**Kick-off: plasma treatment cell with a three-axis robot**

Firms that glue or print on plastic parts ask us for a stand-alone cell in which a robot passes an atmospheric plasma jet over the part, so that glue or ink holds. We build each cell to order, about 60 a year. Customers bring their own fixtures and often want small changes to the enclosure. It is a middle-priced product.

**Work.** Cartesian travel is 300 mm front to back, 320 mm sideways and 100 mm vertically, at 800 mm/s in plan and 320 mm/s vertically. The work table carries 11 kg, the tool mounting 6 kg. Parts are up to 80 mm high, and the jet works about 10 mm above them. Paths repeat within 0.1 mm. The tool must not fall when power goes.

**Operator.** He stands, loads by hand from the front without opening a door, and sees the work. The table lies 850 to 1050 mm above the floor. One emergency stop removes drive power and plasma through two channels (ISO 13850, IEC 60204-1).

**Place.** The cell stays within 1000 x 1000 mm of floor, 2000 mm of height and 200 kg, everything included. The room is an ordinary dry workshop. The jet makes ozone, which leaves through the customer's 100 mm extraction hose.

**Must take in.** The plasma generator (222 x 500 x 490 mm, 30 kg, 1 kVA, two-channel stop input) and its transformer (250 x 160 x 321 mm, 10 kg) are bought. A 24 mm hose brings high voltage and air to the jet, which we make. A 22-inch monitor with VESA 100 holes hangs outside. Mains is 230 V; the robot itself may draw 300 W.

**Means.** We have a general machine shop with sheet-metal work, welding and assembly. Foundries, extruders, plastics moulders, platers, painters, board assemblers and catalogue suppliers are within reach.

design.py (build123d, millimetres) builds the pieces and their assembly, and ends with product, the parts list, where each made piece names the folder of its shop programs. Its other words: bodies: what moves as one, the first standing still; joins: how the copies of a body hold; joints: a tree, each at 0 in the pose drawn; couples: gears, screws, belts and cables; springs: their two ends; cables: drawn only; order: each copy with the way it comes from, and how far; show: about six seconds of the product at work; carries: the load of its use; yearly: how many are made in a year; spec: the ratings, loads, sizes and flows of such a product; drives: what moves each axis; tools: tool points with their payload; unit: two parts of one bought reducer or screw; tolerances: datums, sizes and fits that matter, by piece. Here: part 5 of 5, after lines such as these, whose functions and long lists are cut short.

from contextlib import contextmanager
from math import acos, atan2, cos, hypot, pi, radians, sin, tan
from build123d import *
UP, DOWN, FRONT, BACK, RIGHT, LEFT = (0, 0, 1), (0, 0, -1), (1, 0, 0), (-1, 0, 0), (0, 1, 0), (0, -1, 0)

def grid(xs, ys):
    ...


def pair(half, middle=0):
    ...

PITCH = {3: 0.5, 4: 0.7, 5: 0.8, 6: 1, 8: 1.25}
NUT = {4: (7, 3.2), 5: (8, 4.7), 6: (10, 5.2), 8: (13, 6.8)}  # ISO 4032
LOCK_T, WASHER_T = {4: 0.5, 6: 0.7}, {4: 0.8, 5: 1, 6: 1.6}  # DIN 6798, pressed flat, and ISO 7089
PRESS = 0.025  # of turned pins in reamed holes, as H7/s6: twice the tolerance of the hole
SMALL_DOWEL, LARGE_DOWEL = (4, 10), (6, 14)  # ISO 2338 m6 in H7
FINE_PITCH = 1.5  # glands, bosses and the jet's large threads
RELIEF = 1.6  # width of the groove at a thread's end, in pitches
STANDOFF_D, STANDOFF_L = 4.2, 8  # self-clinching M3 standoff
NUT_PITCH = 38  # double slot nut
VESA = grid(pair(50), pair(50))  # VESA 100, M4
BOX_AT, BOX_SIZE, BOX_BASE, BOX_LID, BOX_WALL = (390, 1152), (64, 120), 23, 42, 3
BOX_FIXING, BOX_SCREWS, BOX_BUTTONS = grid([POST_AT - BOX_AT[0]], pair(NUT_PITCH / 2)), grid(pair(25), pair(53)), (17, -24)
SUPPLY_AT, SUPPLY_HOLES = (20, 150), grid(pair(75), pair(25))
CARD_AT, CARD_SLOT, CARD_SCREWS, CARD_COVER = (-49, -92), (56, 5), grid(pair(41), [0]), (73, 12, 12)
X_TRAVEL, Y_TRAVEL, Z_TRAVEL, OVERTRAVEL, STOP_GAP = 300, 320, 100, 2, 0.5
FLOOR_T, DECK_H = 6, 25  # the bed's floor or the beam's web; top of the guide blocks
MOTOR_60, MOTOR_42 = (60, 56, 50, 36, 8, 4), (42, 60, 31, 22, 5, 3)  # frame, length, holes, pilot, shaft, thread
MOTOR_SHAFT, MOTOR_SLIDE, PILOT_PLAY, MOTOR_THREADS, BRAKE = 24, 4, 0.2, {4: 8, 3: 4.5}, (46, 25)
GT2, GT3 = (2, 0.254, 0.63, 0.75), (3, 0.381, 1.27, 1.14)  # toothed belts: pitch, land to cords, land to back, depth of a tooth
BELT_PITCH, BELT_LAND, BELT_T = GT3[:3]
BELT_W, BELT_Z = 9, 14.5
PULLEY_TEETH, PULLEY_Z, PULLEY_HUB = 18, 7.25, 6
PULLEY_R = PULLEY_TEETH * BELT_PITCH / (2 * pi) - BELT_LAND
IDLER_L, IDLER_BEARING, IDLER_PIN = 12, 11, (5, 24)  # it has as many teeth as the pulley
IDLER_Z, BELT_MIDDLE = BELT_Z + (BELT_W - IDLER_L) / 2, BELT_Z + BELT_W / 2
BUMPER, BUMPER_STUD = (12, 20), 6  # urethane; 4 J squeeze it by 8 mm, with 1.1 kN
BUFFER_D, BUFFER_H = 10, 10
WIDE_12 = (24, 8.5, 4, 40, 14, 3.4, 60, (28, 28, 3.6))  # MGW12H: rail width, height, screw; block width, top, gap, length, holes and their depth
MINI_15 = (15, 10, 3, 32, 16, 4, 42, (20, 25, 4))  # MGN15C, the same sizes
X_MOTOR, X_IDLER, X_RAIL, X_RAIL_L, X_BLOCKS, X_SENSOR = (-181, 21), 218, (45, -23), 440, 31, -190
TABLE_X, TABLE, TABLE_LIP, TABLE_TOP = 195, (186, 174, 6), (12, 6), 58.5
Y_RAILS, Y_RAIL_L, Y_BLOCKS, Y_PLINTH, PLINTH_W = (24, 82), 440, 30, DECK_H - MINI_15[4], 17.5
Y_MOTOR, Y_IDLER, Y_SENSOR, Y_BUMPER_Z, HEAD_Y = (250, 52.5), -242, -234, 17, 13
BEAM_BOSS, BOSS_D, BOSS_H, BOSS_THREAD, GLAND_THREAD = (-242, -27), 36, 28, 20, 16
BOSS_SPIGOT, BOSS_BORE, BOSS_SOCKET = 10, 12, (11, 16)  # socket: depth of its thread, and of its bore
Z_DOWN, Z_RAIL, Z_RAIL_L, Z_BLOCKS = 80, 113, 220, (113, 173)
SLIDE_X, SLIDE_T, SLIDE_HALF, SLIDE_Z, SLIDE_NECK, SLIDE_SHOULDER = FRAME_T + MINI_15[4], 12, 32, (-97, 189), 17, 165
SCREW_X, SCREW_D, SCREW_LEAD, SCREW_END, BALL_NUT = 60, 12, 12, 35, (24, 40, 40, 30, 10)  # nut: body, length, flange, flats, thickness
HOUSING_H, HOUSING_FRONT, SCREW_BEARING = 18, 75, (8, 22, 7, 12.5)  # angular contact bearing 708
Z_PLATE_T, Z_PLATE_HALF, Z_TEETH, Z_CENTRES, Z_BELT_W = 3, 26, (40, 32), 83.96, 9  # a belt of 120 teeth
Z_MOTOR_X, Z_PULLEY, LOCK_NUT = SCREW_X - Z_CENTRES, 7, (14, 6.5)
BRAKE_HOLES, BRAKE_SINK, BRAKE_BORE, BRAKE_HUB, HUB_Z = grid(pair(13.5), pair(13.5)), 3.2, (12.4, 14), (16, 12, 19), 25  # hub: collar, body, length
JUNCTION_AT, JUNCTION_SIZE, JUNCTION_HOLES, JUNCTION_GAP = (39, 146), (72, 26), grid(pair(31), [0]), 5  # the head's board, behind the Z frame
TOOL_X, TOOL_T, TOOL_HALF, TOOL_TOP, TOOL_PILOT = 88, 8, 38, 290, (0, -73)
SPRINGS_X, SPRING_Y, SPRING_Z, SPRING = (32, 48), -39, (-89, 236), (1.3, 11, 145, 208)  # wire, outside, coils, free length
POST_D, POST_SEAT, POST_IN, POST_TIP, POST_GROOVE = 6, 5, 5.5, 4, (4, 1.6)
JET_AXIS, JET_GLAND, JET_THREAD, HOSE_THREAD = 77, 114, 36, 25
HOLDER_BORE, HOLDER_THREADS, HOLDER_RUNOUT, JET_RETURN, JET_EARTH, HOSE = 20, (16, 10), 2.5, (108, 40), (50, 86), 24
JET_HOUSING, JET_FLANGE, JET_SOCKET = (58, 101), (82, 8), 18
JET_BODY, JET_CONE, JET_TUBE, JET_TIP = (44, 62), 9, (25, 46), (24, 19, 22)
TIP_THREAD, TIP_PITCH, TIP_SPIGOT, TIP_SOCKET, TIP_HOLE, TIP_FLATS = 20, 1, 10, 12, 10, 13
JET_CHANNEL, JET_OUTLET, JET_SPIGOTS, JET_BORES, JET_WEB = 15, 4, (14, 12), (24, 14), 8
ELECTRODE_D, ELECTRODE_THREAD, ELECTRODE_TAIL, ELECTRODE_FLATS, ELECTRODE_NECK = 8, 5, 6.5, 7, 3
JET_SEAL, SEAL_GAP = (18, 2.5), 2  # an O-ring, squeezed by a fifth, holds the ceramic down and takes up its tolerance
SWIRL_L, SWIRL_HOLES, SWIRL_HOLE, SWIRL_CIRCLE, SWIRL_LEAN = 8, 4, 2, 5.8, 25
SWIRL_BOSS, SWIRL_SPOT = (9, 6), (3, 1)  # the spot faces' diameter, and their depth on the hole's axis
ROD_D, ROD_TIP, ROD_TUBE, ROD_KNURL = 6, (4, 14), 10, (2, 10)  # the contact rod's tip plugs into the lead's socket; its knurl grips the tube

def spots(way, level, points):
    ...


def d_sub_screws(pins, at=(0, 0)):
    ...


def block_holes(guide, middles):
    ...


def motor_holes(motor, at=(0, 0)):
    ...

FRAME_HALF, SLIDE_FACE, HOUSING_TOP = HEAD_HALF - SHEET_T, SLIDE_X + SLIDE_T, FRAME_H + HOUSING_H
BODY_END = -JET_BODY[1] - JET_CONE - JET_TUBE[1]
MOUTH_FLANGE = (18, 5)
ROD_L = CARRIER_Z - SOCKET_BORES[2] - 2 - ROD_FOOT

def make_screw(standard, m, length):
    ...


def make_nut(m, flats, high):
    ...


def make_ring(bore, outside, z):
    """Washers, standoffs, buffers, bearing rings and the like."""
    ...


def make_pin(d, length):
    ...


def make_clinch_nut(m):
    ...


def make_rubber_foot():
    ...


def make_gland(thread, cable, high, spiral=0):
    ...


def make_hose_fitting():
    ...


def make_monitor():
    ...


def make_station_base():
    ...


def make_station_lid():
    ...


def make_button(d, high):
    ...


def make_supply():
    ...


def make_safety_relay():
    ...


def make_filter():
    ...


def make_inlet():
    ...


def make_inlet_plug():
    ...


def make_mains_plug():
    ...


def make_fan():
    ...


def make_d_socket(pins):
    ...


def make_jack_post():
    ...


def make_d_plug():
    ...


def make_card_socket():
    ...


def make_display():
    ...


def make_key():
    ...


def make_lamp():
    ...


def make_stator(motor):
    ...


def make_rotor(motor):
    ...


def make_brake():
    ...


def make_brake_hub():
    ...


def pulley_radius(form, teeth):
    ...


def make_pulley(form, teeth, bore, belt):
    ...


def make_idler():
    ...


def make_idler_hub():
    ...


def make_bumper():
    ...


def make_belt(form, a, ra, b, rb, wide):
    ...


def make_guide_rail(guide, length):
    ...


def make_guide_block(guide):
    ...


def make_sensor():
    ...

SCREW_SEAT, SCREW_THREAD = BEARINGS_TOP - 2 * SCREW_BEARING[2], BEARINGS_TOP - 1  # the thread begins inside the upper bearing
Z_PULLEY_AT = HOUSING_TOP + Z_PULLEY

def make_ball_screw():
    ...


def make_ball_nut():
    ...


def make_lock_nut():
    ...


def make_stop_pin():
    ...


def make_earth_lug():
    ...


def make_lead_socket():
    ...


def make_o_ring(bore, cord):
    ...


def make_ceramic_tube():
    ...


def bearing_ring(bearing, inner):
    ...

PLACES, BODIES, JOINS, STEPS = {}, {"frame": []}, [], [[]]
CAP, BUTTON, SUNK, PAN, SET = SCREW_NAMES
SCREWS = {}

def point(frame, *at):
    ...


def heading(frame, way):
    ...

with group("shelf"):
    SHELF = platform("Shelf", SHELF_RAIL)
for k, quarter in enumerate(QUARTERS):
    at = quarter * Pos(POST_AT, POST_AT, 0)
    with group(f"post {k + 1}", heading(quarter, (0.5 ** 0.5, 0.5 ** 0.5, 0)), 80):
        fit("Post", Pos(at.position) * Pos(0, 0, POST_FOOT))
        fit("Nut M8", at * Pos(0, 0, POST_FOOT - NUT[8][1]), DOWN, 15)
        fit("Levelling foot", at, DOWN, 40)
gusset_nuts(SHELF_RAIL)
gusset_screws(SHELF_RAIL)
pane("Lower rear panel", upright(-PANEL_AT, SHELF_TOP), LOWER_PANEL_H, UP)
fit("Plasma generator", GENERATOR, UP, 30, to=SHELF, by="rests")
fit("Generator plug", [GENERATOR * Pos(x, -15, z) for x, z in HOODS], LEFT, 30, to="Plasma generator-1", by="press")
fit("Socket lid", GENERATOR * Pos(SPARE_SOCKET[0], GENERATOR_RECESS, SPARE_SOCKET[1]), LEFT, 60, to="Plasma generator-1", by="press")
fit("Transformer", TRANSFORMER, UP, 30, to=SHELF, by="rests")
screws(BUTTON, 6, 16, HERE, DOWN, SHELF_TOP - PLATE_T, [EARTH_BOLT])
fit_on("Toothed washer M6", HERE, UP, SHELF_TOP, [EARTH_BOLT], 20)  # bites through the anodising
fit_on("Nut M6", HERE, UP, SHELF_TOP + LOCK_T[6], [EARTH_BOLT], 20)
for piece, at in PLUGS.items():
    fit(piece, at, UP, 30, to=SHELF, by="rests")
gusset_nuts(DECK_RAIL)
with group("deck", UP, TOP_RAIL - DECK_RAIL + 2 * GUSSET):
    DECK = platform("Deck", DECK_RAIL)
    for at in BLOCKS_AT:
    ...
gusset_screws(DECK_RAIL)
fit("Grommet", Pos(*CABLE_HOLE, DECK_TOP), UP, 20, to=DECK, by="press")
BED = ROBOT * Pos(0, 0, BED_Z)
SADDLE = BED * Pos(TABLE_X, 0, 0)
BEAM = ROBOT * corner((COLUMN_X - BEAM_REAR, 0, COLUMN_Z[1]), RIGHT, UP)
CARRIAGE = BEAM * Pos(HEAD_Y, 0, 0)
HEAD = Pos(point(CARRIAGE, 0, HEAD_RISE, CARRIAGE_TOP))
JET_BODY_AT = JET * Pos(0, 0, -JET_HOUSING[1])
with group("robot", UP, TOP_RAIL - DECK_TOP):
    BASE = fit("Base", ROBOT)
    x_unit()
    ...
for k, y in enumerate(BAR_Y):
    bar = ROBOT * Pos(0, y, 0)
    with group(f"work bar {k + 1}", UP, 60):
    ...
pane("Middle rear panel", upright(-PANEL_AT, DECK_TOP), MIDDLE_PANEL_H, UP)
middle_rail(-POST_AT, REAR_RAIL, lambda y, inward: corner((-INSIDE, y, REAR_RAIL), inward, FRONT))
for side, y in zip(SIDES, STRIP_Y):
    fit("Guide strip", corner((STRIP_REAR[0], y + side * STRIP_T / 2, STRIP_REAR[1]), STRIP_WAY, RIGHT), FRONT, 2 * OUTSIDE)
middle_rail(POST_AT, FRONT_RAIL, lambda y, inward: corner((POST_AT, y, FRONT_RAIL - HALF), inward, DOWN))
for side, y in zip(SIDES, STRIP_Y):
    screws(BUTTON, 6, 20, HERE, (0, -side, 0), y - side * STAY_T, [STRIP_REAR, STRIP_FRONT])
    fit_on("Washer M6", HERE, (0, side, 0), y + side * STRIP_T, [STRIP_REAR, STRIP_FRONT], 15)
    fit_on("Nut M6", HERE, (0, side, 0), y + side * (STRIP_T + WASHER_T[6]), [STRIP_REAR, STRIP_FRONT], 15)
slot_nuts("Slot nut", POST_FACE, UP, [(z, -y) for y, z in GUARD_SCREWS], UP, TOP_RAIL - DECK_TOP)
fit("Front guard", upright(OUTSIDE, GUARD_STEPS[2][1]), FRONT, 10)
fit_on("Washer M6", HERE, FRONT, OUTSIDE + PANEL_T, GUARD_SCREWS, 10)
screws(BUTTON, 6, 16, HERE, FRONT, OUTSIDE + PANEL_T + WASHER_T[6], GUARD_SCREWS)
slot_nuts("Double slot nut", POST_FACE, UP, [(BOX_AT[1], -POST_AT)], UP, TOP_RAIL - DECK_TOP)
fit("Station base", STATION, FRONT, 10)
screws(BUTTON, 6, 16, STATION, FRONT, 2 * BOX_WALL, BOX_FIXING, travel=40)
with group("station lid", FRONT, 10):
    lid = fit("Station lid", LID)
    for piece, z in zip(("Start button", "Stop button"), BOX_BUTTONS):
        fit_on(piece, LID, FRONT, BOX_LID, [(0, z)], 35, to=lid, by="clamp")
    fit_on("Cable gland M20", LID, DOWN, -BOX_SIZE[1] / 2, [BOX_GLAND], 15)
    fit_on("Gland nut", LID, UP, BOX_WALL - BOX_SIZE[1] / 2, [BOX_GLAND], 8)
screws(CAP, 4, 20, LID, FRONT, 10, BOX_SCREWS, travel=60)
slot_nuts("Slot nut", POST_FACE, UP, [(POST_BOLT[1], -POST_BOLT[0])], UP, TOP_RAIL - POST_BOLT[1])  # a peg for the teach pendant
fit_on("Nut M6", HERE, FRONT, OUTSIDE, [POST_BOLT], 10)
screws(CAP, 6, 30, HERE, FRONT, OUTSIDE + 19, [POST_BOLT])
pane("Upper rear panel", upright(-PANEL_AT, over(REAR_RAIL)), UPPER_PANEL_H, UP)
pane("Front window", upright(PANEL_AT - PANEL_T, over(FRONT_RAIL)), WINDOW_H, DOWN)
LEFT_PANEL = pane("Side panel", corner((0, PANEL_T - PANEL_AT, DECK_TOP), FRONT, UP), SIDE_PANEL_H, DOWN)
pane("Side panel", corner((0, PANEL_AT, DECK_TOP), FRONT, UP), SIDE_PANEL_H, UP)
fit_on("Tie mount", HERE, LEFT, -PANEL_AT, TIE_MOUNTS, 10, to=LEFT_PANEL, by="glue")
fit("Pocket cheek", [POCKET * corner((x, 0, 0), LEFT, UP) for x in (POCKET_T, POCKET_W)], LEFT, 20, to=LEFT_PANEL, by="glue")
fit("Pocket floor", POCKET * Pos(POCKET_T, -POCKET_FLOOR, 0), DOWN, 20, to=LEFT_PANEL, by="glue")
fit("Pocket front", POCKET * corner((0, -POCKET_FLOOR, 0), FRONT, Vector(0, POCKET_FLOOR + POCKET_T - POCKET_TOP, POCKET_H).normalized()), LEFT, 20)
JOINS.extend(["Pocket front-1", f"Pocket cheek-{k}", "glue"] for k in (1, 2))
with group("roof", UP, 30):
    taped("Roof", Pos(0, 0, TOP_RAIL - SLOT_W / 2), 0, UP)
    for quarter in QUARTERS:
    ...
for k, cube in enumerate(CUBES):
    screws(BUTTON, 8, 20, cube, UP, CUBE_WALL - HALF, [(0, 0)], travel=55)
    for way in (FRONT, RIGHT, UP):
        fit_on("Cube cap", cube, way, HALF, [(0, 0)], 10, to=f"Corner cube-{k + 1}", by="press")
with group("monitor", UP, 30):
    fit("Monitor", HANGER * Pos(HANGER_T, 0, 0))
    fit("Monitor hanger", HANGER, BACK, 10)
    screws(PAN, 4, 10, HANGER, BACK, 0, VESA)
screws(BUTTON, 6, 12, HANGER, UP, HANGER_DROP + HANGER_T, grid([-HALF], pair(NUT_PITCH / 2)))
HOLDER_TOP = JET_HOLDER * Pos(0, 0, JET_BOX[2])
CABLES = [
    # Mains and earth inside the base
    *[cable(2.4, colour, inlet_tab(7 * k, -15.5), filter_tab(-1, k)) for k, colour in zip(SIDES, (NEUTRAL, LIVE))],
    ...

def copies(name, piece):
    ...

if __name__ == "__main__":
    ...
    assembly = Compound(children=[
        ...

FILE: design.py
        *copies("Monitor", make_monitor()),  # Monitor
        *copies("Station base", make_station_base()),  # Station base
        *copies("Station lid", make_station_lid()),  # Station lid
        *copies("Start button", make_button(24, 10)),  # Start button
        *copies("Stop button", make_button(30, 32)),  # Stop button
        *copies("Cable gland M20", make_gland(BOSS_THREAD, 13.4, 27)),  # Cable gland M20
        *copies("Cable gland M16", make_gland(GLAND_THREAD, 9.6, 23)),  # Cable gland M16
        *copies("Spiral gland", make_gland(GLAND_THREAD, 9.6, 23, 66)),  # Spiral gland
        *copies("Gland nut", make_nut(BOSS_THREAD, 24, 6)),  # Gland nut
        *copies("Hose fitting", make_hose_fitting()),  # Hose fitting
        *copies("Rubber foot", make_rubber_foot()),  # Rubber foot
        *copies("Power supply", make_supply()),  # Power supply
        *copies("Safety relay", make_safety_relay()),  # Safety relay
        *copies("Inlet plug", make_inlet_plug()),  # Inlet plug
        *copies("Generator's plug", make_mains_plug()),  # Generator's plug
        *copies("Robot's plug", make_mains_plug()),  # Robot's plug
        *copies("Monitor's plug", make_mains_plug()),  # Monitor's plug
        *copies("Mains filter", make_filter()),  # Mains filter
        *copies("Mains inlet", make_inlet()),  # Mains inlet
        *copies("Fan", make_fan()),  # Fan
        *copies("D socket 15", make_d_socket(15)),  # D socket 15
        *copies("D socket 25", make_d_socket(25)),  # D socket 25
        *copies("Jack post", make_jack_post()),  # Jack post
        *copies("D plug", make_d_plug()),  # D plug
        *copies("Card socket", make_card_socket()),  # Card socket
        *copies("Display", make_display()),  # Display
        *copies("Key", make_key()),  # Key
        *copies("Power lamp", make_lamp()),  # Power lamp
        *copies("Alarm lamp", make_lamp()),  # Alarm lamp
        *copies("Motor 60 stator", make_stator(MOTOR_60)),  # Motor 60 stator
        *copies("Motor 60 rotor", make_rotor(MOTOR_60)),  # Motor 60 rotor
        *copies("Motor 42 stator", make_stator(MOTOR_42)),  # Motor 42 stator
        *copies("Motor 42 rotor", make_rotor(MOTOR_42)),  # Motor 42 rotor
        *copies("Screw brake", make_brake()),  # Screw brake
        *copies("Brake hub", make_brake_hub()),  # Brake hub
        *copies("Pulley 18", make_pulley(GT3, PULLEY_TEETH, MOTOR_60[4], BELT_W)),  # Pulley 18
        *copies("Pulley 40", make_pulley(GT2, Z_TEETH[0], MOTOR_42[4], Z_BELT_W)),  # Pulley 40
        *copies("Pulley 32", make_pulley(GT2, Z_TEETH[1], 6, Z_BELT_W)),  # Pulley 32
        *copies("Idler", make_idler()),  # Idler
        *copies("Idler hub", make_idler_hub()),  # Idler hub
        *copies("Idler pin", make_pin(*IDLER_PIN)),  # Idler pin
        *copies("X belt", make_belt(GT3, X_MOTOR, PULLEY_R, (X_IDLER, X_MOTOR[1]), PULLEY_R, BELT_W)),  # X belt
        *copies("Y belt", make_belt(GT3, Y_MOTOR, PULLEY_R, (Y_IDLER, Y_MOTOR[1]), PULLEY_R, BELT_W)),  # Y belt
        *copies("Z belt", make_belt(GT2, (Z_MOTOR_X, 0), pulley_radius(GT2, Z_TEETH[0]), (SCREW_X, 0), pulley_radius(GT2, Z_TEETH[1]), Z_BELT_W)),  # Z belt
        *copies("X rail", make_guide_rail(WIDE_12, X_RAIL_L)),  # X rail
        *copies("X guide block", make_guide_block(WIDE_12)),  # X guide block
        *copies("Y rail", make_guide_rail(MINI_15, Y_RAIL_L)),  # Y rail
        *copies("Z rail", make_guide_rail(MINI_15, Z_RAIL_L)),  # Z rail
        *copies("Guide block", make_guide_block(MINI_15)),  # Guide block
        *copies("Ball screw", make_ball_screw()),  # Ball screw
        *copies("Ball nut", make_ball_nut()),  # Ball nut
        *copies("Lock nut", make_lock_nut()),  # Lock nut
        *copies("Bearing 708 inner ring", bearing_ring(SCREW_BEARING, True)),  # Bearing 708 inner ring
        *copies("Bearing 708 outer ring", bearing_ring(SCREW_BEARING, False)),  # Bearing 708 outer ring
        *copies("Home sensor", make_sensor()),  # Home sensor
        *copies("Buffer", make_ring(4.2, BUFFER_D, (0, BUFFER_H))),  # Buffer
        *copies("Bumper", make_bumper()),  # Bumper
        *copies("Dowel 4x10", make_pin(*SMALL_DOWEL)),  # Dowel 4x10
        *copies("Dowel 6x14", make_pin(*LARGE_DOWEL)),  # Dowel 6x14
        *copies("Stop pin", make_stop_pin()),  # Stop pin
        *copies("Jet seal", make_o_ring(*JET_SEAL)),  # Jet seal
        *copies("Ceramic tube", make_ceramic_tube()),  # Ceramic tube
        *copies("Lead socket", make_lead_socket()),  # Lead socket
        *copies("Rod tube", make_ring(ROD_D, ROD_TUBE, (0, ROD_L))),  # Rod tube
        *copies("Earth lug", make_earth_lug()),  # Earth lug
        *copies("Board spacer", make_ring(3.2, 6, (0, JUNCTION_GAP))),  # Board spacer
        *copies("Standoff", make_ring(3, STANDOFF_D, (0, STANDOFF_L))),  # Standoff
        *copies("Panel standoff", make_ring(3, STANDOFF_D, (0, STANDOFF_L))),  # Panel standoff
        *copies("Clinch nut M3", make_clinch_nut(3)),  # Clinch nut M3
        *copies("Clinch nut M4", make_clinch_nut(4)),  # Clinch nut M4
        *copies("Earth stud", make_pin(4, 12)),  # Earth stud
        *copies("Toothed washer M4", make_ring(4.3, 8, (0, LOCK_T[4]))),  # Toothed washer M4
        *copies("Toothed washer M6", make_ring(6.4, 11, (0, LOCK_T[6]))),  # Toothed washer M6
        *copies("Washer M4", make_ring(4.3, 9, (0, WASHER_T[4]))),  # Washer M4
        *copies("Washer M5", make_ring(5.3, 10, (0, WASHER_T[5]))),  # Washer M5
        *copies("Washer M6", make_ring(6.4, 12, (0, WASHER_T[6]))),  # Washer M6
        *copies("Nut M4", make_nut(4, *NUT[4])),  # Nut M4
        *copies("Nut M5", make_nut(5, *NUT[5])),  # Nut M5
        *copies("Nut M6", make_nut(6, *NUT[6])),  # Nut M6
        *copies("Nut M8", make_nut(8, *NUT[8])),  # Nut M8
        *copies("Button screw M4x12", make_screw(BUTTON, 4, 12)),  # Button screw M4x12
        *copies("Button screw M4x16", make_screw(BUTTON, 4, 16)),  # Button screw M4x16
        *copies("Button screw M5x12", make_screw(BUTTON, 5, 12)),  # Button screw M5x12
        *copies("Button screw M5x16", make_screw(BUTTON, 5, 16)),  # Button screw M5x16
        *copies("Button screw M6x12", make_screw(BUTTON, 6, 12)),  # Button screw M6x12
        *copies("Button screw M6x16", make_screw(BUTTON, 6, 16)),  # Button screw M6x16
        *copies("Button screw M6x20", make_screw(BUTTON, 6, 20)),  # Button screw M6x20
        *copies("Button screw M8x20", make_screw(BUTTON, 8, 20)),  # Button screw M8x20
        *copies("Cap screw M3x6", make_screw(CAP, 3, 6)),  # Cap screw M3x6
        *copies("Cap screw M3x10", make_screw(CAP, 3, 10)),  # Cap screw M3x10
        *copies("Cap screw M3x12", make_screw(CAP, 3, 12)),  # Cap screw M3x12
        *copies("Cap screw M4x10", make_screw(CAP, 4, 10)),  # Cap screw M4x10
        *copies("Cap screw M4x12", make_screw(CAP, 4, 12)),  # Cap screw M4x12
        *copies("Cap screw M4x16", make_screw(CAP, 4, 16)),  # Cap screw M4x16
        *copies("Cap screw M4x20", make_screw(CAP, 4, 20)),  # Cap screw M4x20
        *copies("Cap screw M4x25", make_screw(CAP, 4, 25)),  # Cap screw M4x25
        *copies("Cap screw M5x16", make_screw(CAP, 5, 16)),  # Cap screw M5x16
        *copies("Cap screw M6x20", make_screw(CAP, 6, 20)),  # Cap screw M6x20
        *copies("Cap screw M6x30", make_screw(CAP, 6, 30)),  # Cap screw M6x30
        *copies("Cap screw M8x45", make_screw(CAP, 8, 45)),  # Cap screw M8x45
        *copies("Pan screw M3x6", make_screw(PAN, 3, 6)),  # Pan screw M3x6
        *copies("Pan screw M3x8", make_screw(PAN, 3, 8)),  # Pan screw M3x8
        *copies("Pan screw M3x12", make_screw(PAN, 3, 12)),  # Pan screw M3x12
        *copies("Pan screw M4x6", make_screw(PAN, 4, 6)),  # Pan screw M4x6
        *copies("Pan screw M4x8", make_screw(PAN, 4, 8)),  # Pan screw M4x8
        *copies("Pan screw M4x10", make_screw(PAN, 4, 10)),  # Pan screw M4x10
        *copies("Pan screw M4x35", make_screw(PAN, 4, 35)),  # Pan screw M4x35
        *copies("Set screw M3x4", make_screw(SET, 3, 4)),  # Set screw M3x4
        *copies("Countersunk screw M4x16", make_screw(SUNK, 4, 16)),  # Countersunk screw M4x16
        *copies("Countersunk screw M5x16", make_screw(SUNK, 5, 16)),  # Countersunk screw M5x16
        *copies("Countersunk screw M5x20", make_screw(SUNK, 5, 20)),  # Countersunk screw M5x20
        *copies("Countersunk screw M6x16", make_screw(SUNK, 6, 16)),  # Countersunk screw M6x16
    ])


# ======== The product

BAR_ALLOY, PROFILE_ALLOY, SHEET_ALLOY, SHEET_STEEL = "aluminium 6061-T6", "aluminium 6063-T6", "aluminium 5052-H32", "steel DC01"
WHITE, GREY = "#e6e4dc paint", "#b4b1a8 paint"
BELT_RATIO = 360 / (PULLEY_TEETH * BELT_PITCH)
X_RANGE = [-X_TRAVEL - OVERTRAVEL, OVERTRAVEL]
Y_RANGE = list(pair(Y_TRAVEL / 2 + OVERTRAVEL, -HEAD_Y))
Z_RANGE = [-Z_DOWN - OVERTRAVEL, Z_TRAVEL - Z_DOWN + OVERTRAVEL]


def made(folder, material, finish, **words):
    return {"folder": folder, "material": material, "finish": finish, **words}


def bought(name, material, finish, grams, **words):
    return {"bought": name, "material": material, "finish": finish, "grams": grams, **words}


def thread(d, start, end, male=False, pitch=None):
    return {"male": male, "d": d, "pitch": pitch or PITCH.get(d, FINE_PITCH), "from": list(start), "to": list(end)}


def male(d, pitch, shoulder, length):
    return thread(d, (0, 0, shoulder + RELIEF * pitch * length / abs(length)), (0, 0, shoulder + length), True, pitch)


def female(d, pitch, mouth, length):
    return thread(d, (0, 0, mouth), (0, 0, mouth + length), False, pitch)


def holes(d, way, level, points, depth, male=False):
    return [thread(d, point(at, 0, 0, 0), point(at, 0, 0, -depth), male) for at in spots(way, level, points)]


def pulley_thread(bore):
    return holes(3, FRONT, 8, [(0, PULLEY_HUB / 2)], 8 - bore / 2)


def slide(name, on, moves, at, axis, travel):
    return {"name": name, "type": "slide", "on": on, "moves": moves, "at": at, "axis": list(axis), "range": travel}


def hinge(name, on, frame):
    return {"name": name, "type": "hinge", "on": on, "moves": name, "at": point(frame, 0, 0, 0), "axis": heading(frame, UP)}


product = {
    "name": "Benchtop cartesian robot in a plasma treatment cell",
    "yearly": 60,
    "pieces": {
        "Post": made("post", PROFILE_ALLOY, "aluminium"),
        "Rail": made("rail", PROFILE_ALLOY, "aluminium"),
        "Top rail": made("top_rail", PROFILE_ALLOY, "aluminium"),
        "Locating block": made("locating_block", PROFILE_ALLOY, "aluminium"),
        "Rail bracket": made("rail_bracket", PROFILE_ALLOY, "black paint"),
        "Shelf": made("shelf", SHEET_ALLOY, "aluminium"),
        "Deck": made("deck", SHEET_ALLOY, "aluminium"),
        "Side panel": made("side_panel", "PC", "clear"),
        "Front window": made("front_window", "PC", "clear"),
        "Upper rear panel": made("upper_rear_panel", "PC", "clear"),
        "Middle rear panel": made("middle_rear_panel", "PC", "clear"),
        "Lower rear panel": made("lower_rear_panel", "PC", "clear"),
        "Roof": made("roof", "PC", "clear"),
        "Duct plate": made("duct_plate", SHEET_ALLOY, "aluminium"),
        "Duct collar": made("duct_collar", BAR_ALLOY, "aluminium"),
        "Front guard": made("front_guard", "PC", "clear"),
        "Pocket cheek": made("pocket_cheek", "acrylic", "clear"),
        "Pocket floor": made("pocket_floor", "acrylic", "clear"),
        "Pocket front": made("pocket_front", "acrylic", "clear"),
        "Guide strip": made("guide_strip", "acetal (POM)", "white plastic"),
        "Strip stay": made("strip_stay", "stainless steel 304", "stainless steel"),
        "Monitor hanger": made("monitor_hanger", SHEET_STEEL, "black paint"),
        "Work bar": made("work_bar", BAR_ALLOY, "aluminium"),
        "Bar tab": made("bar_tab", PROFILE_ALLOY, "black paint"),
        "Base": made("base", "aluminium A356", WHITE),
        "Chassis": made("chassis", SHEET_STEEL, "zinc steel"),
        "Relay bracket": made("relay_bracket", SHEET_STEEL, "zinc steel"),
        "Front panel": made("front_panel", SHEET_STEEL, WHITE),
        "Keypad overlay": made("keypad_overlay", "PET", "grey plastic"),
        "Port plate": made("port_plate", SHEET_STEEL, "zinc steel"),
        "Card cover": made("card_cover", BAR_ALLOY, "aluminium"),
        "Main board": made("main_board", "FR4", "green"),
        "Driver board": made("driver_board", "FR4", "green"),
        "Panel board": made("panel_board", "FR4", "green"),
        "Head board": made("head_board", "FR4", "green"),
        "Belt clamp": made("belt_clamp", "free-cutting steel 11SMnPb30", "blackened steel"),
        "Clamp plate": made("clamp_plate", SHEET_STEEL, "zinc steel"),
        "Idler fork": made("idler_fork", BAR_ALLOY, "aluminium"),
        "Tension block": made("tension_block", BAR_ALLOY, "aluminium"),
        "X stop": made("x_stop", BAR_ALLOY, "aluminium"),
        "Y stop": made("y_stop", BAR_ALLOY, "aluminium"),
        "Home flag": made("home_flag", SHEET_STEEL, "zinc steel"),
        "X bed": made("x_bed", PROFILE_ALLOY, "aluminium"),
        "X cover": made("x_cover", SHEET_STEEL, WHITE),
        "Cover rib": made("cover_rib", "mild steel S235", WHITE),
        "Saddle": made("saddle", BAR_ALLOY, "aluminium"),
        "Table": made("table", BAR_ALLOY, "aluminium"),
        "Left column": made("left_column", PROFILE_ALLOY, GREY),
        "Right column": made("right_column", PROFILE_ALLOY, GREY),
        "Beam": made("beam", PROFILE_ALLOY, GREY),
        "Beam cap": made("beam_cap", SHEET_STEEL, GREY),
        "Hose eye": made("hose_eye", SHEET_STEEL, "zinc steel"),
        "Beam strip": made("beam_strip", SHEET_ALLOY, GREY),
        "Motor cover": made("motor_cover", SHEET_STEEL, GREY),
        "Y carriage": made("y_carriage", BAR_ALLOY, "aluminium"),
        "Gland boss": made("gland_boss", BAR_ALLOY, WHITE, threads=[male(BOSS_THREAD, FINE_PITCH, 0, -BOSS_SPIGOT), female(GLAND_THREAD, FINE_PITCH, BOSS_H, -BOSS_SOCKET[0])]),
        "Z frame": made("z_frame", BAR_ALLOY, "aluminium"),
        "Z slide": made("z_slide", BAR_ALLOY, "aluminium"),
        "Nut holder": made("nut_holder", BAR_ALLOY, "aluminium"),
        "Screw housing": made("screw_housing", BAR_ALLOY, "aluminium"),
        "Z motor plate": made("z_motor_plate", SHEET_STEEL, "zinc steel"),
        "Bearing cap": made("bearing_cap", SHEET_STEEL, "zinc steel"),
        "Brake bridge": made("brake_bridge", BAR_ALLOY, "aluminium"),
        "Slide foot": made("slide_foot", BAR_ALLOY, "aluminium"),
        "Tool plate": made("tool_plate", BAR_ALLOY, "aluminium"),
        "Spring post": made("spring_post", "stainless steel 303", "stainless steel"),
        "Balance spring": made("balance_spring", "stainless steel 304", "stainless steel"),
        "Head cover": made("head_cover", SHEET_STEEL, WHITE),
        "Head lid": made("head_lid", SHEET_STEEL, WHITE),
        "Tool post": made("tool_post", PROFILE_ALLOY, "aluminium"),
        "Jet plate": made("jet_plate", BAR_ALLOY, "aluminium"),
        "Jet holder": made("jet_holder", BAR_ALLOY, "aluminium", threads=[thread(JET_THREAD, (JET_AXIS, 0, 0), (JET_AXIS, 0, HOLDER_THREADS[0]))]),
        "Holder lid": made("holder_lid", SHEET_ALLOY, "aluminium"),
        "Jet housing": made("jet_housing", BAR_ALLOY, "aluminium", threads=[male(JET_THREAD, FINE_PITCH, 0, JET_SPIGOTS[0]), female(JET_THREAD, FINE_PITCH, -JET_HOUSING[1], JET_SPIGOTS[0])]),
        "Jet body": made("jet_body", "stainless steel 303", "stainless steel", threads=[male(JET_THREAD, FINE_PITCH, 0, JET_SPIGOTS[1]), male(TIP_THREAD, TIP_PITCH, BODY_END, -TIP_SPIGOT)]),
        "Tip nut": made("tip_nut", "stainless steel 303", "stainless steel", threads=[female(TIP_THREAD, TIP_PITCH, 0, -TIP_SOCKET)]),
        "Mouthpiece": made("mouthpiece", "copper", "copper"),
        "Swirl ring": made("swirl_ring", "brass C360", "brass", threads=[female(ELECTRODE_THREAD, PITCH[ELECTRODE_THREAD], 0, SWIRL_L + SWIRL_BOSS[1])]),
        "Electrode": made("electrode", "copper", "copper", threads=[male(ELECTRODE_THREAD, PITCH[ELECTRODE_THREAD], 0, ELECTRODE_TAIL)]),
        "Insulating sleeve": made("insulating_sleeve", "PTFE", "white plastic"),
        "Contact rod": made("contact_rod", "brass C360", "brass", threads=[male(ELECTRODE_THREAD, PITCH[ELECTRODE_THREAD], 0, -ELECTRODE_TAIL)]),
        "Socket carrier": made("socket_carrier", "PTFE", "white plastic"),
        "Corner cube": bought("three-way cube connector for 38 mm slotted profile, anodised", "aluminium", "aluminium", 93),
        "Gusset": bought("four-hole gusset 76 x 76 x 38 for slotted profile, anodised", "aluminium", "aluminium", 118),
        "Slot nut": bought("T-slot nut for profile, slot 8, M6, steel", "mild steel", "zinc steel", 14, threads=holes(6, UP, 1.2, [(0, 0)], 7.6)),
        "Double slot nut": bought("double T-slot nut for profile, slot 8, 2 x M6, steel", "mild steel", "zinc steel", 39, threads=holes(6, UP, 1.2, grid(pair(NUT_PITCH / 2), [0]), 7.6)),
        "Levelling foot": bought("levelling screw M8 x 30 with a round steel foot, 100 kg", "mild steel", "zinc steel", 40, threads=[thread(8, (0, 0, 13), (0, 0, 43), True)]),
        "Cube cap": bought("ribbed push-in cap 20 mm", "PA6", "grey plastic", 1, flexible=True),
        "Hole plug": bought("snap-in hole plug 11 mm, for a 4 mm wall", "PA6", "light grey plastic", 0.4, flexible=True),
        "Foam tape": bought("self-adhesive foam tape 8 x 3, 200 long", "foam", "grey foam", 0.4),
        "Tie mount": bought("self-adhesive cable tie mount 25 x 25", "ABS", "dark grey plastic", 1.6),
        "Grommet": bought("push-in cable grommet for a 60 mm hole", "rubber", "black rubber", 7),
        "Cable bush": bought("push-in cable grommet for an 18 mm hole", "rubber", "black rubber", 0.7),
        "Column bush": bought("push-in cable grommet for an 18 mm hole, 13 long", "rubber", "black rubber", 1.2),
        "Lead bush": bought("push-in cable grommet for a 9 mm hole", "rubber", "black rubber", 0.4),
        "Plasma generator": bought("plasma generator FG5001, 230 V 1 kVA, with air valve, pressure switch and two-channel stop input", "steel", "#1b2a3c paint", 30000),
        "Generator plug": bought("heavy-duty plug with hood and gland", "aluminium", "#7d8790 paint", 260),
        "Socket lid": bought("push-in lid for a heavy-duty socket", "PA6", "#4a4f55 plastic", 70),
        "Transformer": bought("high-voltage transformer for one plasma jet, 1 kVA 25 kHz, IP54", "aluminium", "black paint", 10000),
        "Monitor": bought("LCD monitor 22 inch, VESA 100, 230 V 25 W", "ABS", "black plastic", 4200, threads=holes(4, BACK, 0, VESA, 10)),
        "Station base": bought("base of a two-hole control station", "PC", "#20242c plastic", 80, threads=holes(4, FRONT, BOX_BASE, BOX_SCREWS, 14)),
        "Station lid": bought("lid of a two-hole control station", "PC", "light grey plastic", 80),
        "Start button": bought("push button 22 mm with fixing clip, 2 NO, 24 V", "PA6", "#1f5a3c plastic", 30),
        "Stop button": bought("emergency stop button 22 mm with fixing clip, twist release, 2 NC, 24 V", "PA6", "#c0281e plastic", 45),
        "Cable gland M20": bought("cable gland M20 x 1.5, cable 7 to 13 mm, nylon", "PA6", "dark grey plastic", 10, threads=[thread(BOSS_THREAD, (0, 0, 0), (0, 0, -8), True)]),
        "Cable gland M16": bought("cable gland M16 x 1.5, cable 4.5 to 10 mm, nylon", "PA6", "black plastic", 6, threads=[thread(GLAND_THREAD, (0, 0, 0), (0, 0, -8), True)]),
        "Spiral gland": bought("cable gland M16 x 1.5 with spiral bend protector, nylon", "PA6", "black plastic", 20, threads=[thread(GLAND_THREAD, (0, 0, 0), (0, 0, -8), True)]),
        "Gland nut": bought("gland lock nut M20 x 1.5, brass", "brass", "brass", 9, threads=[thread(BOSS_THREAD, (0, 0, 0), (0, 0, 6))]),
        "Hose fitting": bought("liquid-tight conduit fitting M25 x 1.5 for 24 mm hose", "brass", "chrome", 60, threads=[thread(HOSE_THREAD, (0, 0, 0), (0, 0, -9), True)]),
        "Rubber foot": bought("rubber foot 20 x 10 with steel washer, screw hole M4", "rubber", "black rubber", 3.4),
        "Power supply": bought("enclosed power supply 230 V to 24 V, 350 W, with terminal cover", "aluminium", "aluminium", 760, threads=holes(4, DOWN, 0, SUPPLY_HOLES, 5)),
        "Safety relay": bought("two-channel emergency stop relay, 24 V 4 W, 5 force-guided NO contacts 5 A, monitored manual reset, 45 x 76 x 111", "PBT", "#3a3d42 plastic", 270),
        "Inlet plug": bought("IEC appliance connector C13, 10 A, moulded on its cord", "PVC", "grey plastic", 25),
        "Generator's plug": bought("mains plug NEMA 6-15P, 250 V 15 A, with cord grip", "PA6", "#e0bd1c plastic", 55),
        "Robot's plug": bought("mains plug NEMA 6-15P, 250 V 15 A, with cord grip", "PA6", "grey plastic", 55),
        "Monitor's plug": bought("mains plug NEMA 6-15P, 250 V 15 A, with cord grip", "PA6", "black plastic", 55),
        "Mains filter": bought("mains filter 250 V 3 A", "steel", "zinc steel", 110),
        "Mains inlet": bought("IEC appliance inlet with switch and fuse, C14, 10 A, screwed", "PA6", "black plastic", 30),
        "Fan": bought("axial fan 60 x 60 x 25, 24 V 2 W", "PBT", "black plastic", 62),
        "D socket 15": bought("D socket, 15 pins", "steel", "zinc steel", 11, threads=holes(3, UP, 0, d_sub_screws(15), 5)),
        "D socket 25": bought("D socket, 25 pins", "steel", "zinc steel", 16, threads=holes(3, UP, 0, d_sub_screws(25), 5)),
        "Jack post": bought("jack post M3 for D sockets", "brass", "chrome", 0.8, threads=[thread(3, (0, 0, 0), (0, 0, -6), True), thread(3, (0, 0, 4.6), (0, 0, 1))]),
        "D plug": bought("D plug, 15 pins, with metal hood and thumb screws", "zinc", "#a39c8c paint", 55, threads=holes(3, UP, 0, d_sub_screws(15), 3, True)),
        "Card socket": bought("CompactFlash socket with card, True IDE on a 20-way ribbon, 5 V", "PBT", "black plastic", 35, threads=holes(3, UP, 0, CARD_SCREWS, 4)),
        "Display": bought("two-digit LED display, common cathode", "PC", "#6f7a6a plastic", 2.5),
        "Key": bought("tact switch 6 x 6 with cap", "PA6", "dark grey plastic", 0.6),
        "Power lamp": bought("LED 5 mm, green, 10 mA", "acrylic", "#1d3a2a plastic", 0.3),
        "Alarm lamp": bought("LED 5 mm, red, 10 mA", "acrylic", "#6a2a2a plastic", 0.3),
        "Motor 60 stator": bought("five-phase stepper motor, 60 mm frame, 1.15 N m, 1.8 A", "steel", "black paint", 540, threads=holes(4, UP, 0, motor_holes(MOTOR_60), MOTOR_THREADS[4])),
        "Motor 60 rotor": bought("five-phase stepper motor, 60 mm frame, 1.15 N m, 1.8 A", "steel", "steel", 260),
        "Motor 42 stator": bought("five-phase stepper motor, 42 mm frame, 0.5 N m, 1.8 A", "steel", "black paint", 340, threads=holes(3, UP, 0, motor_holes(MOTOR_42), MOTOR_THREADS[3])),
        "Motor 42 rotor": bought("five-phase stepper motor, 42 mm frame, 0.5 N m, 1.8 A", "steel", "steel", 140),
        "Screw brake": bought("power-off brake 24 V 7 W 0.5 N m, 46 x 25", "steel", "zinc steel", 190, threads=holes(3, DOWN, 0, BRAKE_HOLES, 5)),
        "Brake hub": bought("hub for a power-off brake 46 x 25, bore 6, with set screw hole", "steel", "steel", 17, threads=pulley_thread(6)),
        "Pulley 18": bought("timing pulley GT3, 18 teeth, 9 mm belt, bore 8", "aluminium", "aluminium", 8, threads=pulley_thread(MOTOR_60[4])),
        "Pulley 40": bought("timing pulley GT2, 40 teeth, 9 mm belt, bore 5", "aluminium", "aluminium", 17, threads=pulley_thread(MOTOR_42[4])),
        "Pulley 32": bought("timing pulley GT2, 32 teeth, 9 mm belt, bore 6", "aluminium", "aluminium", 12, threads=pulley_thread(6)),
        "Idler": bought("toothed idler pulley GT3, 18 teeth, 9 mm belt, on two ball bearings 685, bore 5", "aluminium", "aluminium", 4.5),
        "Idler hub": bought("toothed idler pulley GT3, 18 teeth, 9 mm belt, on two ball bearings 685, bore 5", "steel", "steel", 5),
        "Idler pin": {"bought": "ISO2338 {}x{}".format(*IDLER_PIN)},
        "X belt": bought("timing belt GT3, 9 wide, cut to 852 long, glass cords, 180 N", "rubber", "black rubber", 19, flexible=True),
        "Y belt": bought("timing belt GT3, 9 wide, cut to 1038 long, glass cords, 180 N", "rubber", "black rubber", 23, flexible=True),
        "Z belt": bought("timing belt GT2, 9 wide, 240 long, glass cords", "rubber", "black rubber", 2.4, flexible=True),
        "X rail": bought("wide miniature profile rail MGW12, 440 long", "steel", "steel", 655),
        "X guide block": bought("guide block MGW12H for a wide miniature profile rail, preloaded", "steel", "steel", 103, threads=holes(3, UP, WIDE_12[4], block_holes(WIDE_12, [(0, 0)]), WIDE_12[7][2])),
        "Y rail": bought("miniature profile rail MGN15, 440 long", "steel", "steel", 466),
        "Z rail": bought("miniature profile rail MGN15, 220 long", "steel", "steel", 233),
        "Guide block": bought("guide block MGN15C for a miniature profile rail, preloaded", "steel", "steel", 59, threads=holes(3, UP, MINI_15[4], block_holes(MINI_15, [(0, 0)]), MINI_15[7][2])),
        "Ball screw": bought("ball screw 12 x 12, ground, with flanged nut", "steel", "steel", 180, threads=[thread(8, (0, 0, SCREW_THREAD), (0, 0, Z_PULLEY_AT), True, 1)]),
        "Ball nut": bought("ball screw 12 x 12, ground, with flanged nut", "steel", "steel", 140),
        "Lock nut": bought("bearing lock nut RN8, M8 x 1, with locking screw", "steel", "blackened steel", 6, threads=[female(8, 1, 0, LOCK_NUT[1])]),
        "Bearing 708 inner ring": bought("angular contact ball bearing 708, 8 x 22 x 7", "steel", "steel", 3.5),
        "Bearing 708 outer ring": bought("angular contact ball bearing 708, 8 x 22 x 7", "steel", "steel", 8.5),
        "Home sensor": bought("slotted optical home switch, 5 to 24 V", "PBT", "black plastic", 3),
        "Buffer": bought("urethane buffer bush 10 x 10 with steel sleeve, for M4", "rubber", "black rubber", 1),
        "Bumper": bought("urethane bumper 12 x 20, 90 Shore A, with M4 stud", "rubber", "black rubber", 4, threads=[thread(4, (0, 0, 0), (0, 0, -BUMPER_STUD), True)]),
        "Dowel 4x10": {"bought": "ISO2338 4x10"},
        "Dowel 6x14": {"bought": "ISO2338 6x14"},
        "Stop pin": bought("slotted spring pin ISO 8752 5 x 24, heavy duty, 17.54 kN", "spring steel", "blackened steel", 2.2),
        "Jet seal": {"bought": "ORING 18x2.5", "material": "FKM rubber"},
        "Ceramic tube": bought("alumina insulating tube 26 x 70, stepped bore", "ceramic", "white", 85),
        "Lead socket": bought("crimp socket contact for a 4 mm pin, with louvred spring band, silver plated", "brass", "chrome", 5),
        "Rod tube": bought("PTFE tube 6 x 10, cut to length", "PTFE", "white plastic", 17),
        "Earth lug": bought("crimp ring terminal M4, 4 to 6 mm2", "copper", "chrome", 1.8),
        "Board spacer": bought("spacer sleeve 3.2 x 6 x 5", "PA6", "white plastic", 0.1),
        "Standoff": {"bought": "STANDOFF M3x8"},
        "Panel standoff": {"bought": "STANDOFF M3x8", "finish": WHITE},
        "Clinch nut M3": {"bought": "CLINCH M3"},
        "Clinch nut M4": {"bought": "CLINCH M4"},
        "Earth stud": {"bought": "STUD M4x12"},
        "Toothed washer M4": bought("serrated lock washer DIN 6798 A4.3", "spring steel", "zinc steel", 0.2),
        "Toothed washer M6": bought("serrated lock washer DIN 6798 A6.4", "spring steel", "zinc steel", 0.4),
        "Washer M4": {"bought": "ISO7089 M4"},
        "Washer M5": {"bought": "ISO7089 M5"},
        "Washer M6": {"bought": "ISO7089 M6"},
        "Nut M4": {"bought": "ISO4032 M4"},
        "Nut M5": {"bought": "ISO4032 M5"},
        "Nut M6": {"bought": "ISO4032 M6"},
        "Nut M8": {"bought": "ISO4032 M8"},
        **{name: {"bought": f"{standard} M{m}x{length}"} for name, (standard, m, length) in SCREWS.items()},
    },
    "bodies": BODIES,
    "joins": JOINS,

    "joints": [
        slide("X", "frame", "table", point(SADDLE, 0, X_RAIL[1], DECK_H), FRONT, X_RANGE),
        slide("Y", "frame", "head", point(CARRIAGE, 0, Y_MOTOR[1], DECK_H), RIGHT, Y_RANGE),
        slide("Z", "head", "slide", point(HEAD, SLIDE_X, 0, sum(Z_BLOCKS) / 2), UP, Z_RANGE),
        hinge("X rotor", "frame", BED * Pos(*X_MOTOR)),
        hinge("X idler", "frame", BED * Pos(X_IDLER, X_MOTOR[1], BELT_MIDDLE)),
        hinge("Y rotor", "frame", BEAM * Pos(*Y_MOTOR)),
        hinge("Y idler", "frame", BEAM * Pos(Y_IDLER, Y_MOTOR[1], BELT_MIDDLE)),
        hinge("Z screw", "head", HEAD * Pos(SCREW_X, 0, SCREW_SEAT + SCREW_BEARING[2])),
        hinge("Z rotor", "head", HEAD * Pos(Z_MOTOR_X, 0, HOUSING_TOP)),
    ],
    "couples": [
        {"follows": "X rotor", "drive": "X", "ratio": -BELT_RATIO, "between": ["Belt clamp-1", "Pulley 18-1"], "belt": "X belt-1"},
        {"follows": "X idler", "drive": "X rotor", "between": ["Idler-1", "Pulley 18-1"], "belt": "X belt-1"},
        {"follows": "Y rotor", "drive": "Y", "ratio": -BELT_RATIO, "between": ["Belt clamp-2", "Pulley 18-2"], "belt": "Y belt-1"},
        {"follows": "Y idler", "drive": "Y rotor", "between": ["Idler-2", "Pulley 18-2"], "belt": "Y belt-1"},
        {"follows": "Z screw", "drive": "Z", "ratio": -360 / SCREW_LEAD, "between": ["Ball screw-1", "Ball nut-1"], "unit": True},
        {"follows": "Z rotor", "drive": "Z screw", "between": ["Pulley 40-1", "Pulley 32-1"], "belt": "Z belt-1"},
    ],
    "springs": [{"copy": f"Balance spring-{k + 1}", "from": ["slide", point(HEAD, x, SPRING_Y, SPRING_Z[0] + POST_D / 2)],
                 "to": ["head", point(HEAD, x, SPRING_Y, SPRING_Z[1] - POST_D / 2)]} for k, x in enumerate(SPRINGS_X)],
    # At full speed X and Y have 0.6 N m at 890 rpm (54 mm a turn), and Z has 0.35 N m at 1280 rpm (15 mm a turn): 56 and 47 W, of the 80 W that each driver draws.
    # The springs take 34 to 73 N off Z.
    "drives": [
        {"joint": "X", "by": ["Motor 60 stator-1", "Motor 60 rotor-1"], "rated": 70, "peak": 100, "speed": 800},
        {"joint": "Y", "by": ["Motor 60 stator-2", "Motor 60 rotor-2"], "rated": 70, "peak": 100, "speed": 800},
        {"joint": "Z", "by": ["Motor 42 stator-1", "Motor 42 rotor-1"], "rated": 130, "peak": 165, "speed": 320, "brake": True},
    ],
    "tools": [
        {"on": "Table-1", "at": point(SADDLE, 0, 0, TABLE_TOP), "payload_kg": 11},
        {"on": "Tool plate-1", "at": point(HEAD, TOOL_X + TOOL_T, *TOOL_PILOT), "payload_kg": 6},
    ],
    "tolerances": {
        "Spring post": {"features": [{"at": [0, 0, -POST_IN / 2], "d": POST_SEAT + PRESS, "size": "js6"}]},
        "Mouthpiece": {"features": [{"at": [0, 0, -MOUTH_FLANGE[1] - 2], "d": TIP_HOLE + PRESS, "size": "js6"}]},
        "Tip nut": {"features": [{"at": [0, 0, 2 - JET_TIP[1]], "d": TIP_HOLE, "size": "H7"}]},
    },
    "carries": [{"on": ["Table-1"], "newtons": 110}, {"on": ["Shelf-1"], "newtons": 650}],
    # Rails: 230 V 1.5 A from the fused inlet through the filter to the supply; the chassis is earthed at its stud.
    #   24 V 14.6 A from the supply to the main board, which draws 11 A at most and fuses each branch: 5 A a drive, 1 A for the logic, and
    #   resetting fuses for the fan, the brake and the safety relay.
    #   Three motor rails, 24 V 3.4 A each, go through a contact of the safety relay each to the driver boards (6-core leads, with step, direction
    #   and enable), which charge their capacitors through a resistor.
    #   5 V 0.5 A from the main board's converter: its processor, the home sensors, the pendant, the card and the panel board.
    # X motor: first driver, lead inside the base. Y motor: third driver, lead up the right column. Microsteps of 1.8 A peak a phase.
    # Z motor: second driver; its harness climbs the left column and arches to the head's board, with the cores of the brake (24 V 0.3 A, from the
    #   main board's transistor on Z's rail) and of the Z home sensor. The X and Y home sensors have leads of their own to the main board.
    # Stop and start buttons: grey cable to the upper rear socket, and from there to the safety relay, which feeds both stop contacts and watches
    #   them for cross faults. Either contact drops it: that cuts the three motor rails, sets the brake, and opens both channels of the generator's
    #   stop input (lower rear socket, grey cable). It stays off until the start button resets it; that button's second contact goes to the processor.
    # The generator has its own 230 V cord and air line; it feeds the transformer, and the green hose takes the high-voltage lead and the air to the jet.
    #   The lead's socket takes the contact rod; the arc's current comes back through the jet's body, the screw in its holder's pocket and the orange cable.
    # Earth: from the generator to the transformer's stud and to the shelf's bolt, and from there by the thin black lead to the lug on the jet's holder.
    "cables": CABLES,
    "order": STEPS[0],
    "show": [
        {"move": {"X": -20, "Y": -80, "Z": Z_TRAVEL - Z_DOWN}, "seconds": 0.8},
        {"move": {"Z": 5 - Z_DOWN}, "seconds": 0.6},
        {"move": {"Y": 55}, "seconds": 0.6, "steady": True},
        {"move": {"X": -70}, "seconds": 0.3},
        {"move": {"Y": -80}, "seconds": 0.6, "steady": True},
        {"move": {"X": -120}, "seconds": 0.3},
        {"move": {"Y": 55}, "seconds": 0.6, "steady": True},
        {"move": {"Z": 10}, "seconds": 0.5},
        {"move": {"X": -X_TRAVEL, "Y": 140}, "seconds": 0.7},
        {"move": {"X": 0, "Y": -165}, "seconds": 1},
        {"move": {"Y": 0, "Z": 0}, "seconds": 0.6},
    ],
    # The mass is an estimate: the robot's 37 kg, with jet, frame, panels, generator, transformer and monitor.
    # The watts are the robot's own; the generator (1 kVA) and the monitor draw theirs through cords of their own
    "spec": {"grams": 167000, "volts": 230, "watts": 300, "mates": [["Monitor hanger-1", "VESA 100"]],
             "flows": [{"of": "air", "bar": 0.15, "in": point(HOLDER_TOP, JET_AXIS, 0, 12), "out": point(JET_BODY_AT, 0, 0, BODY_END - JET_TIP[1] + 1), "bore": 1.5}]},
}
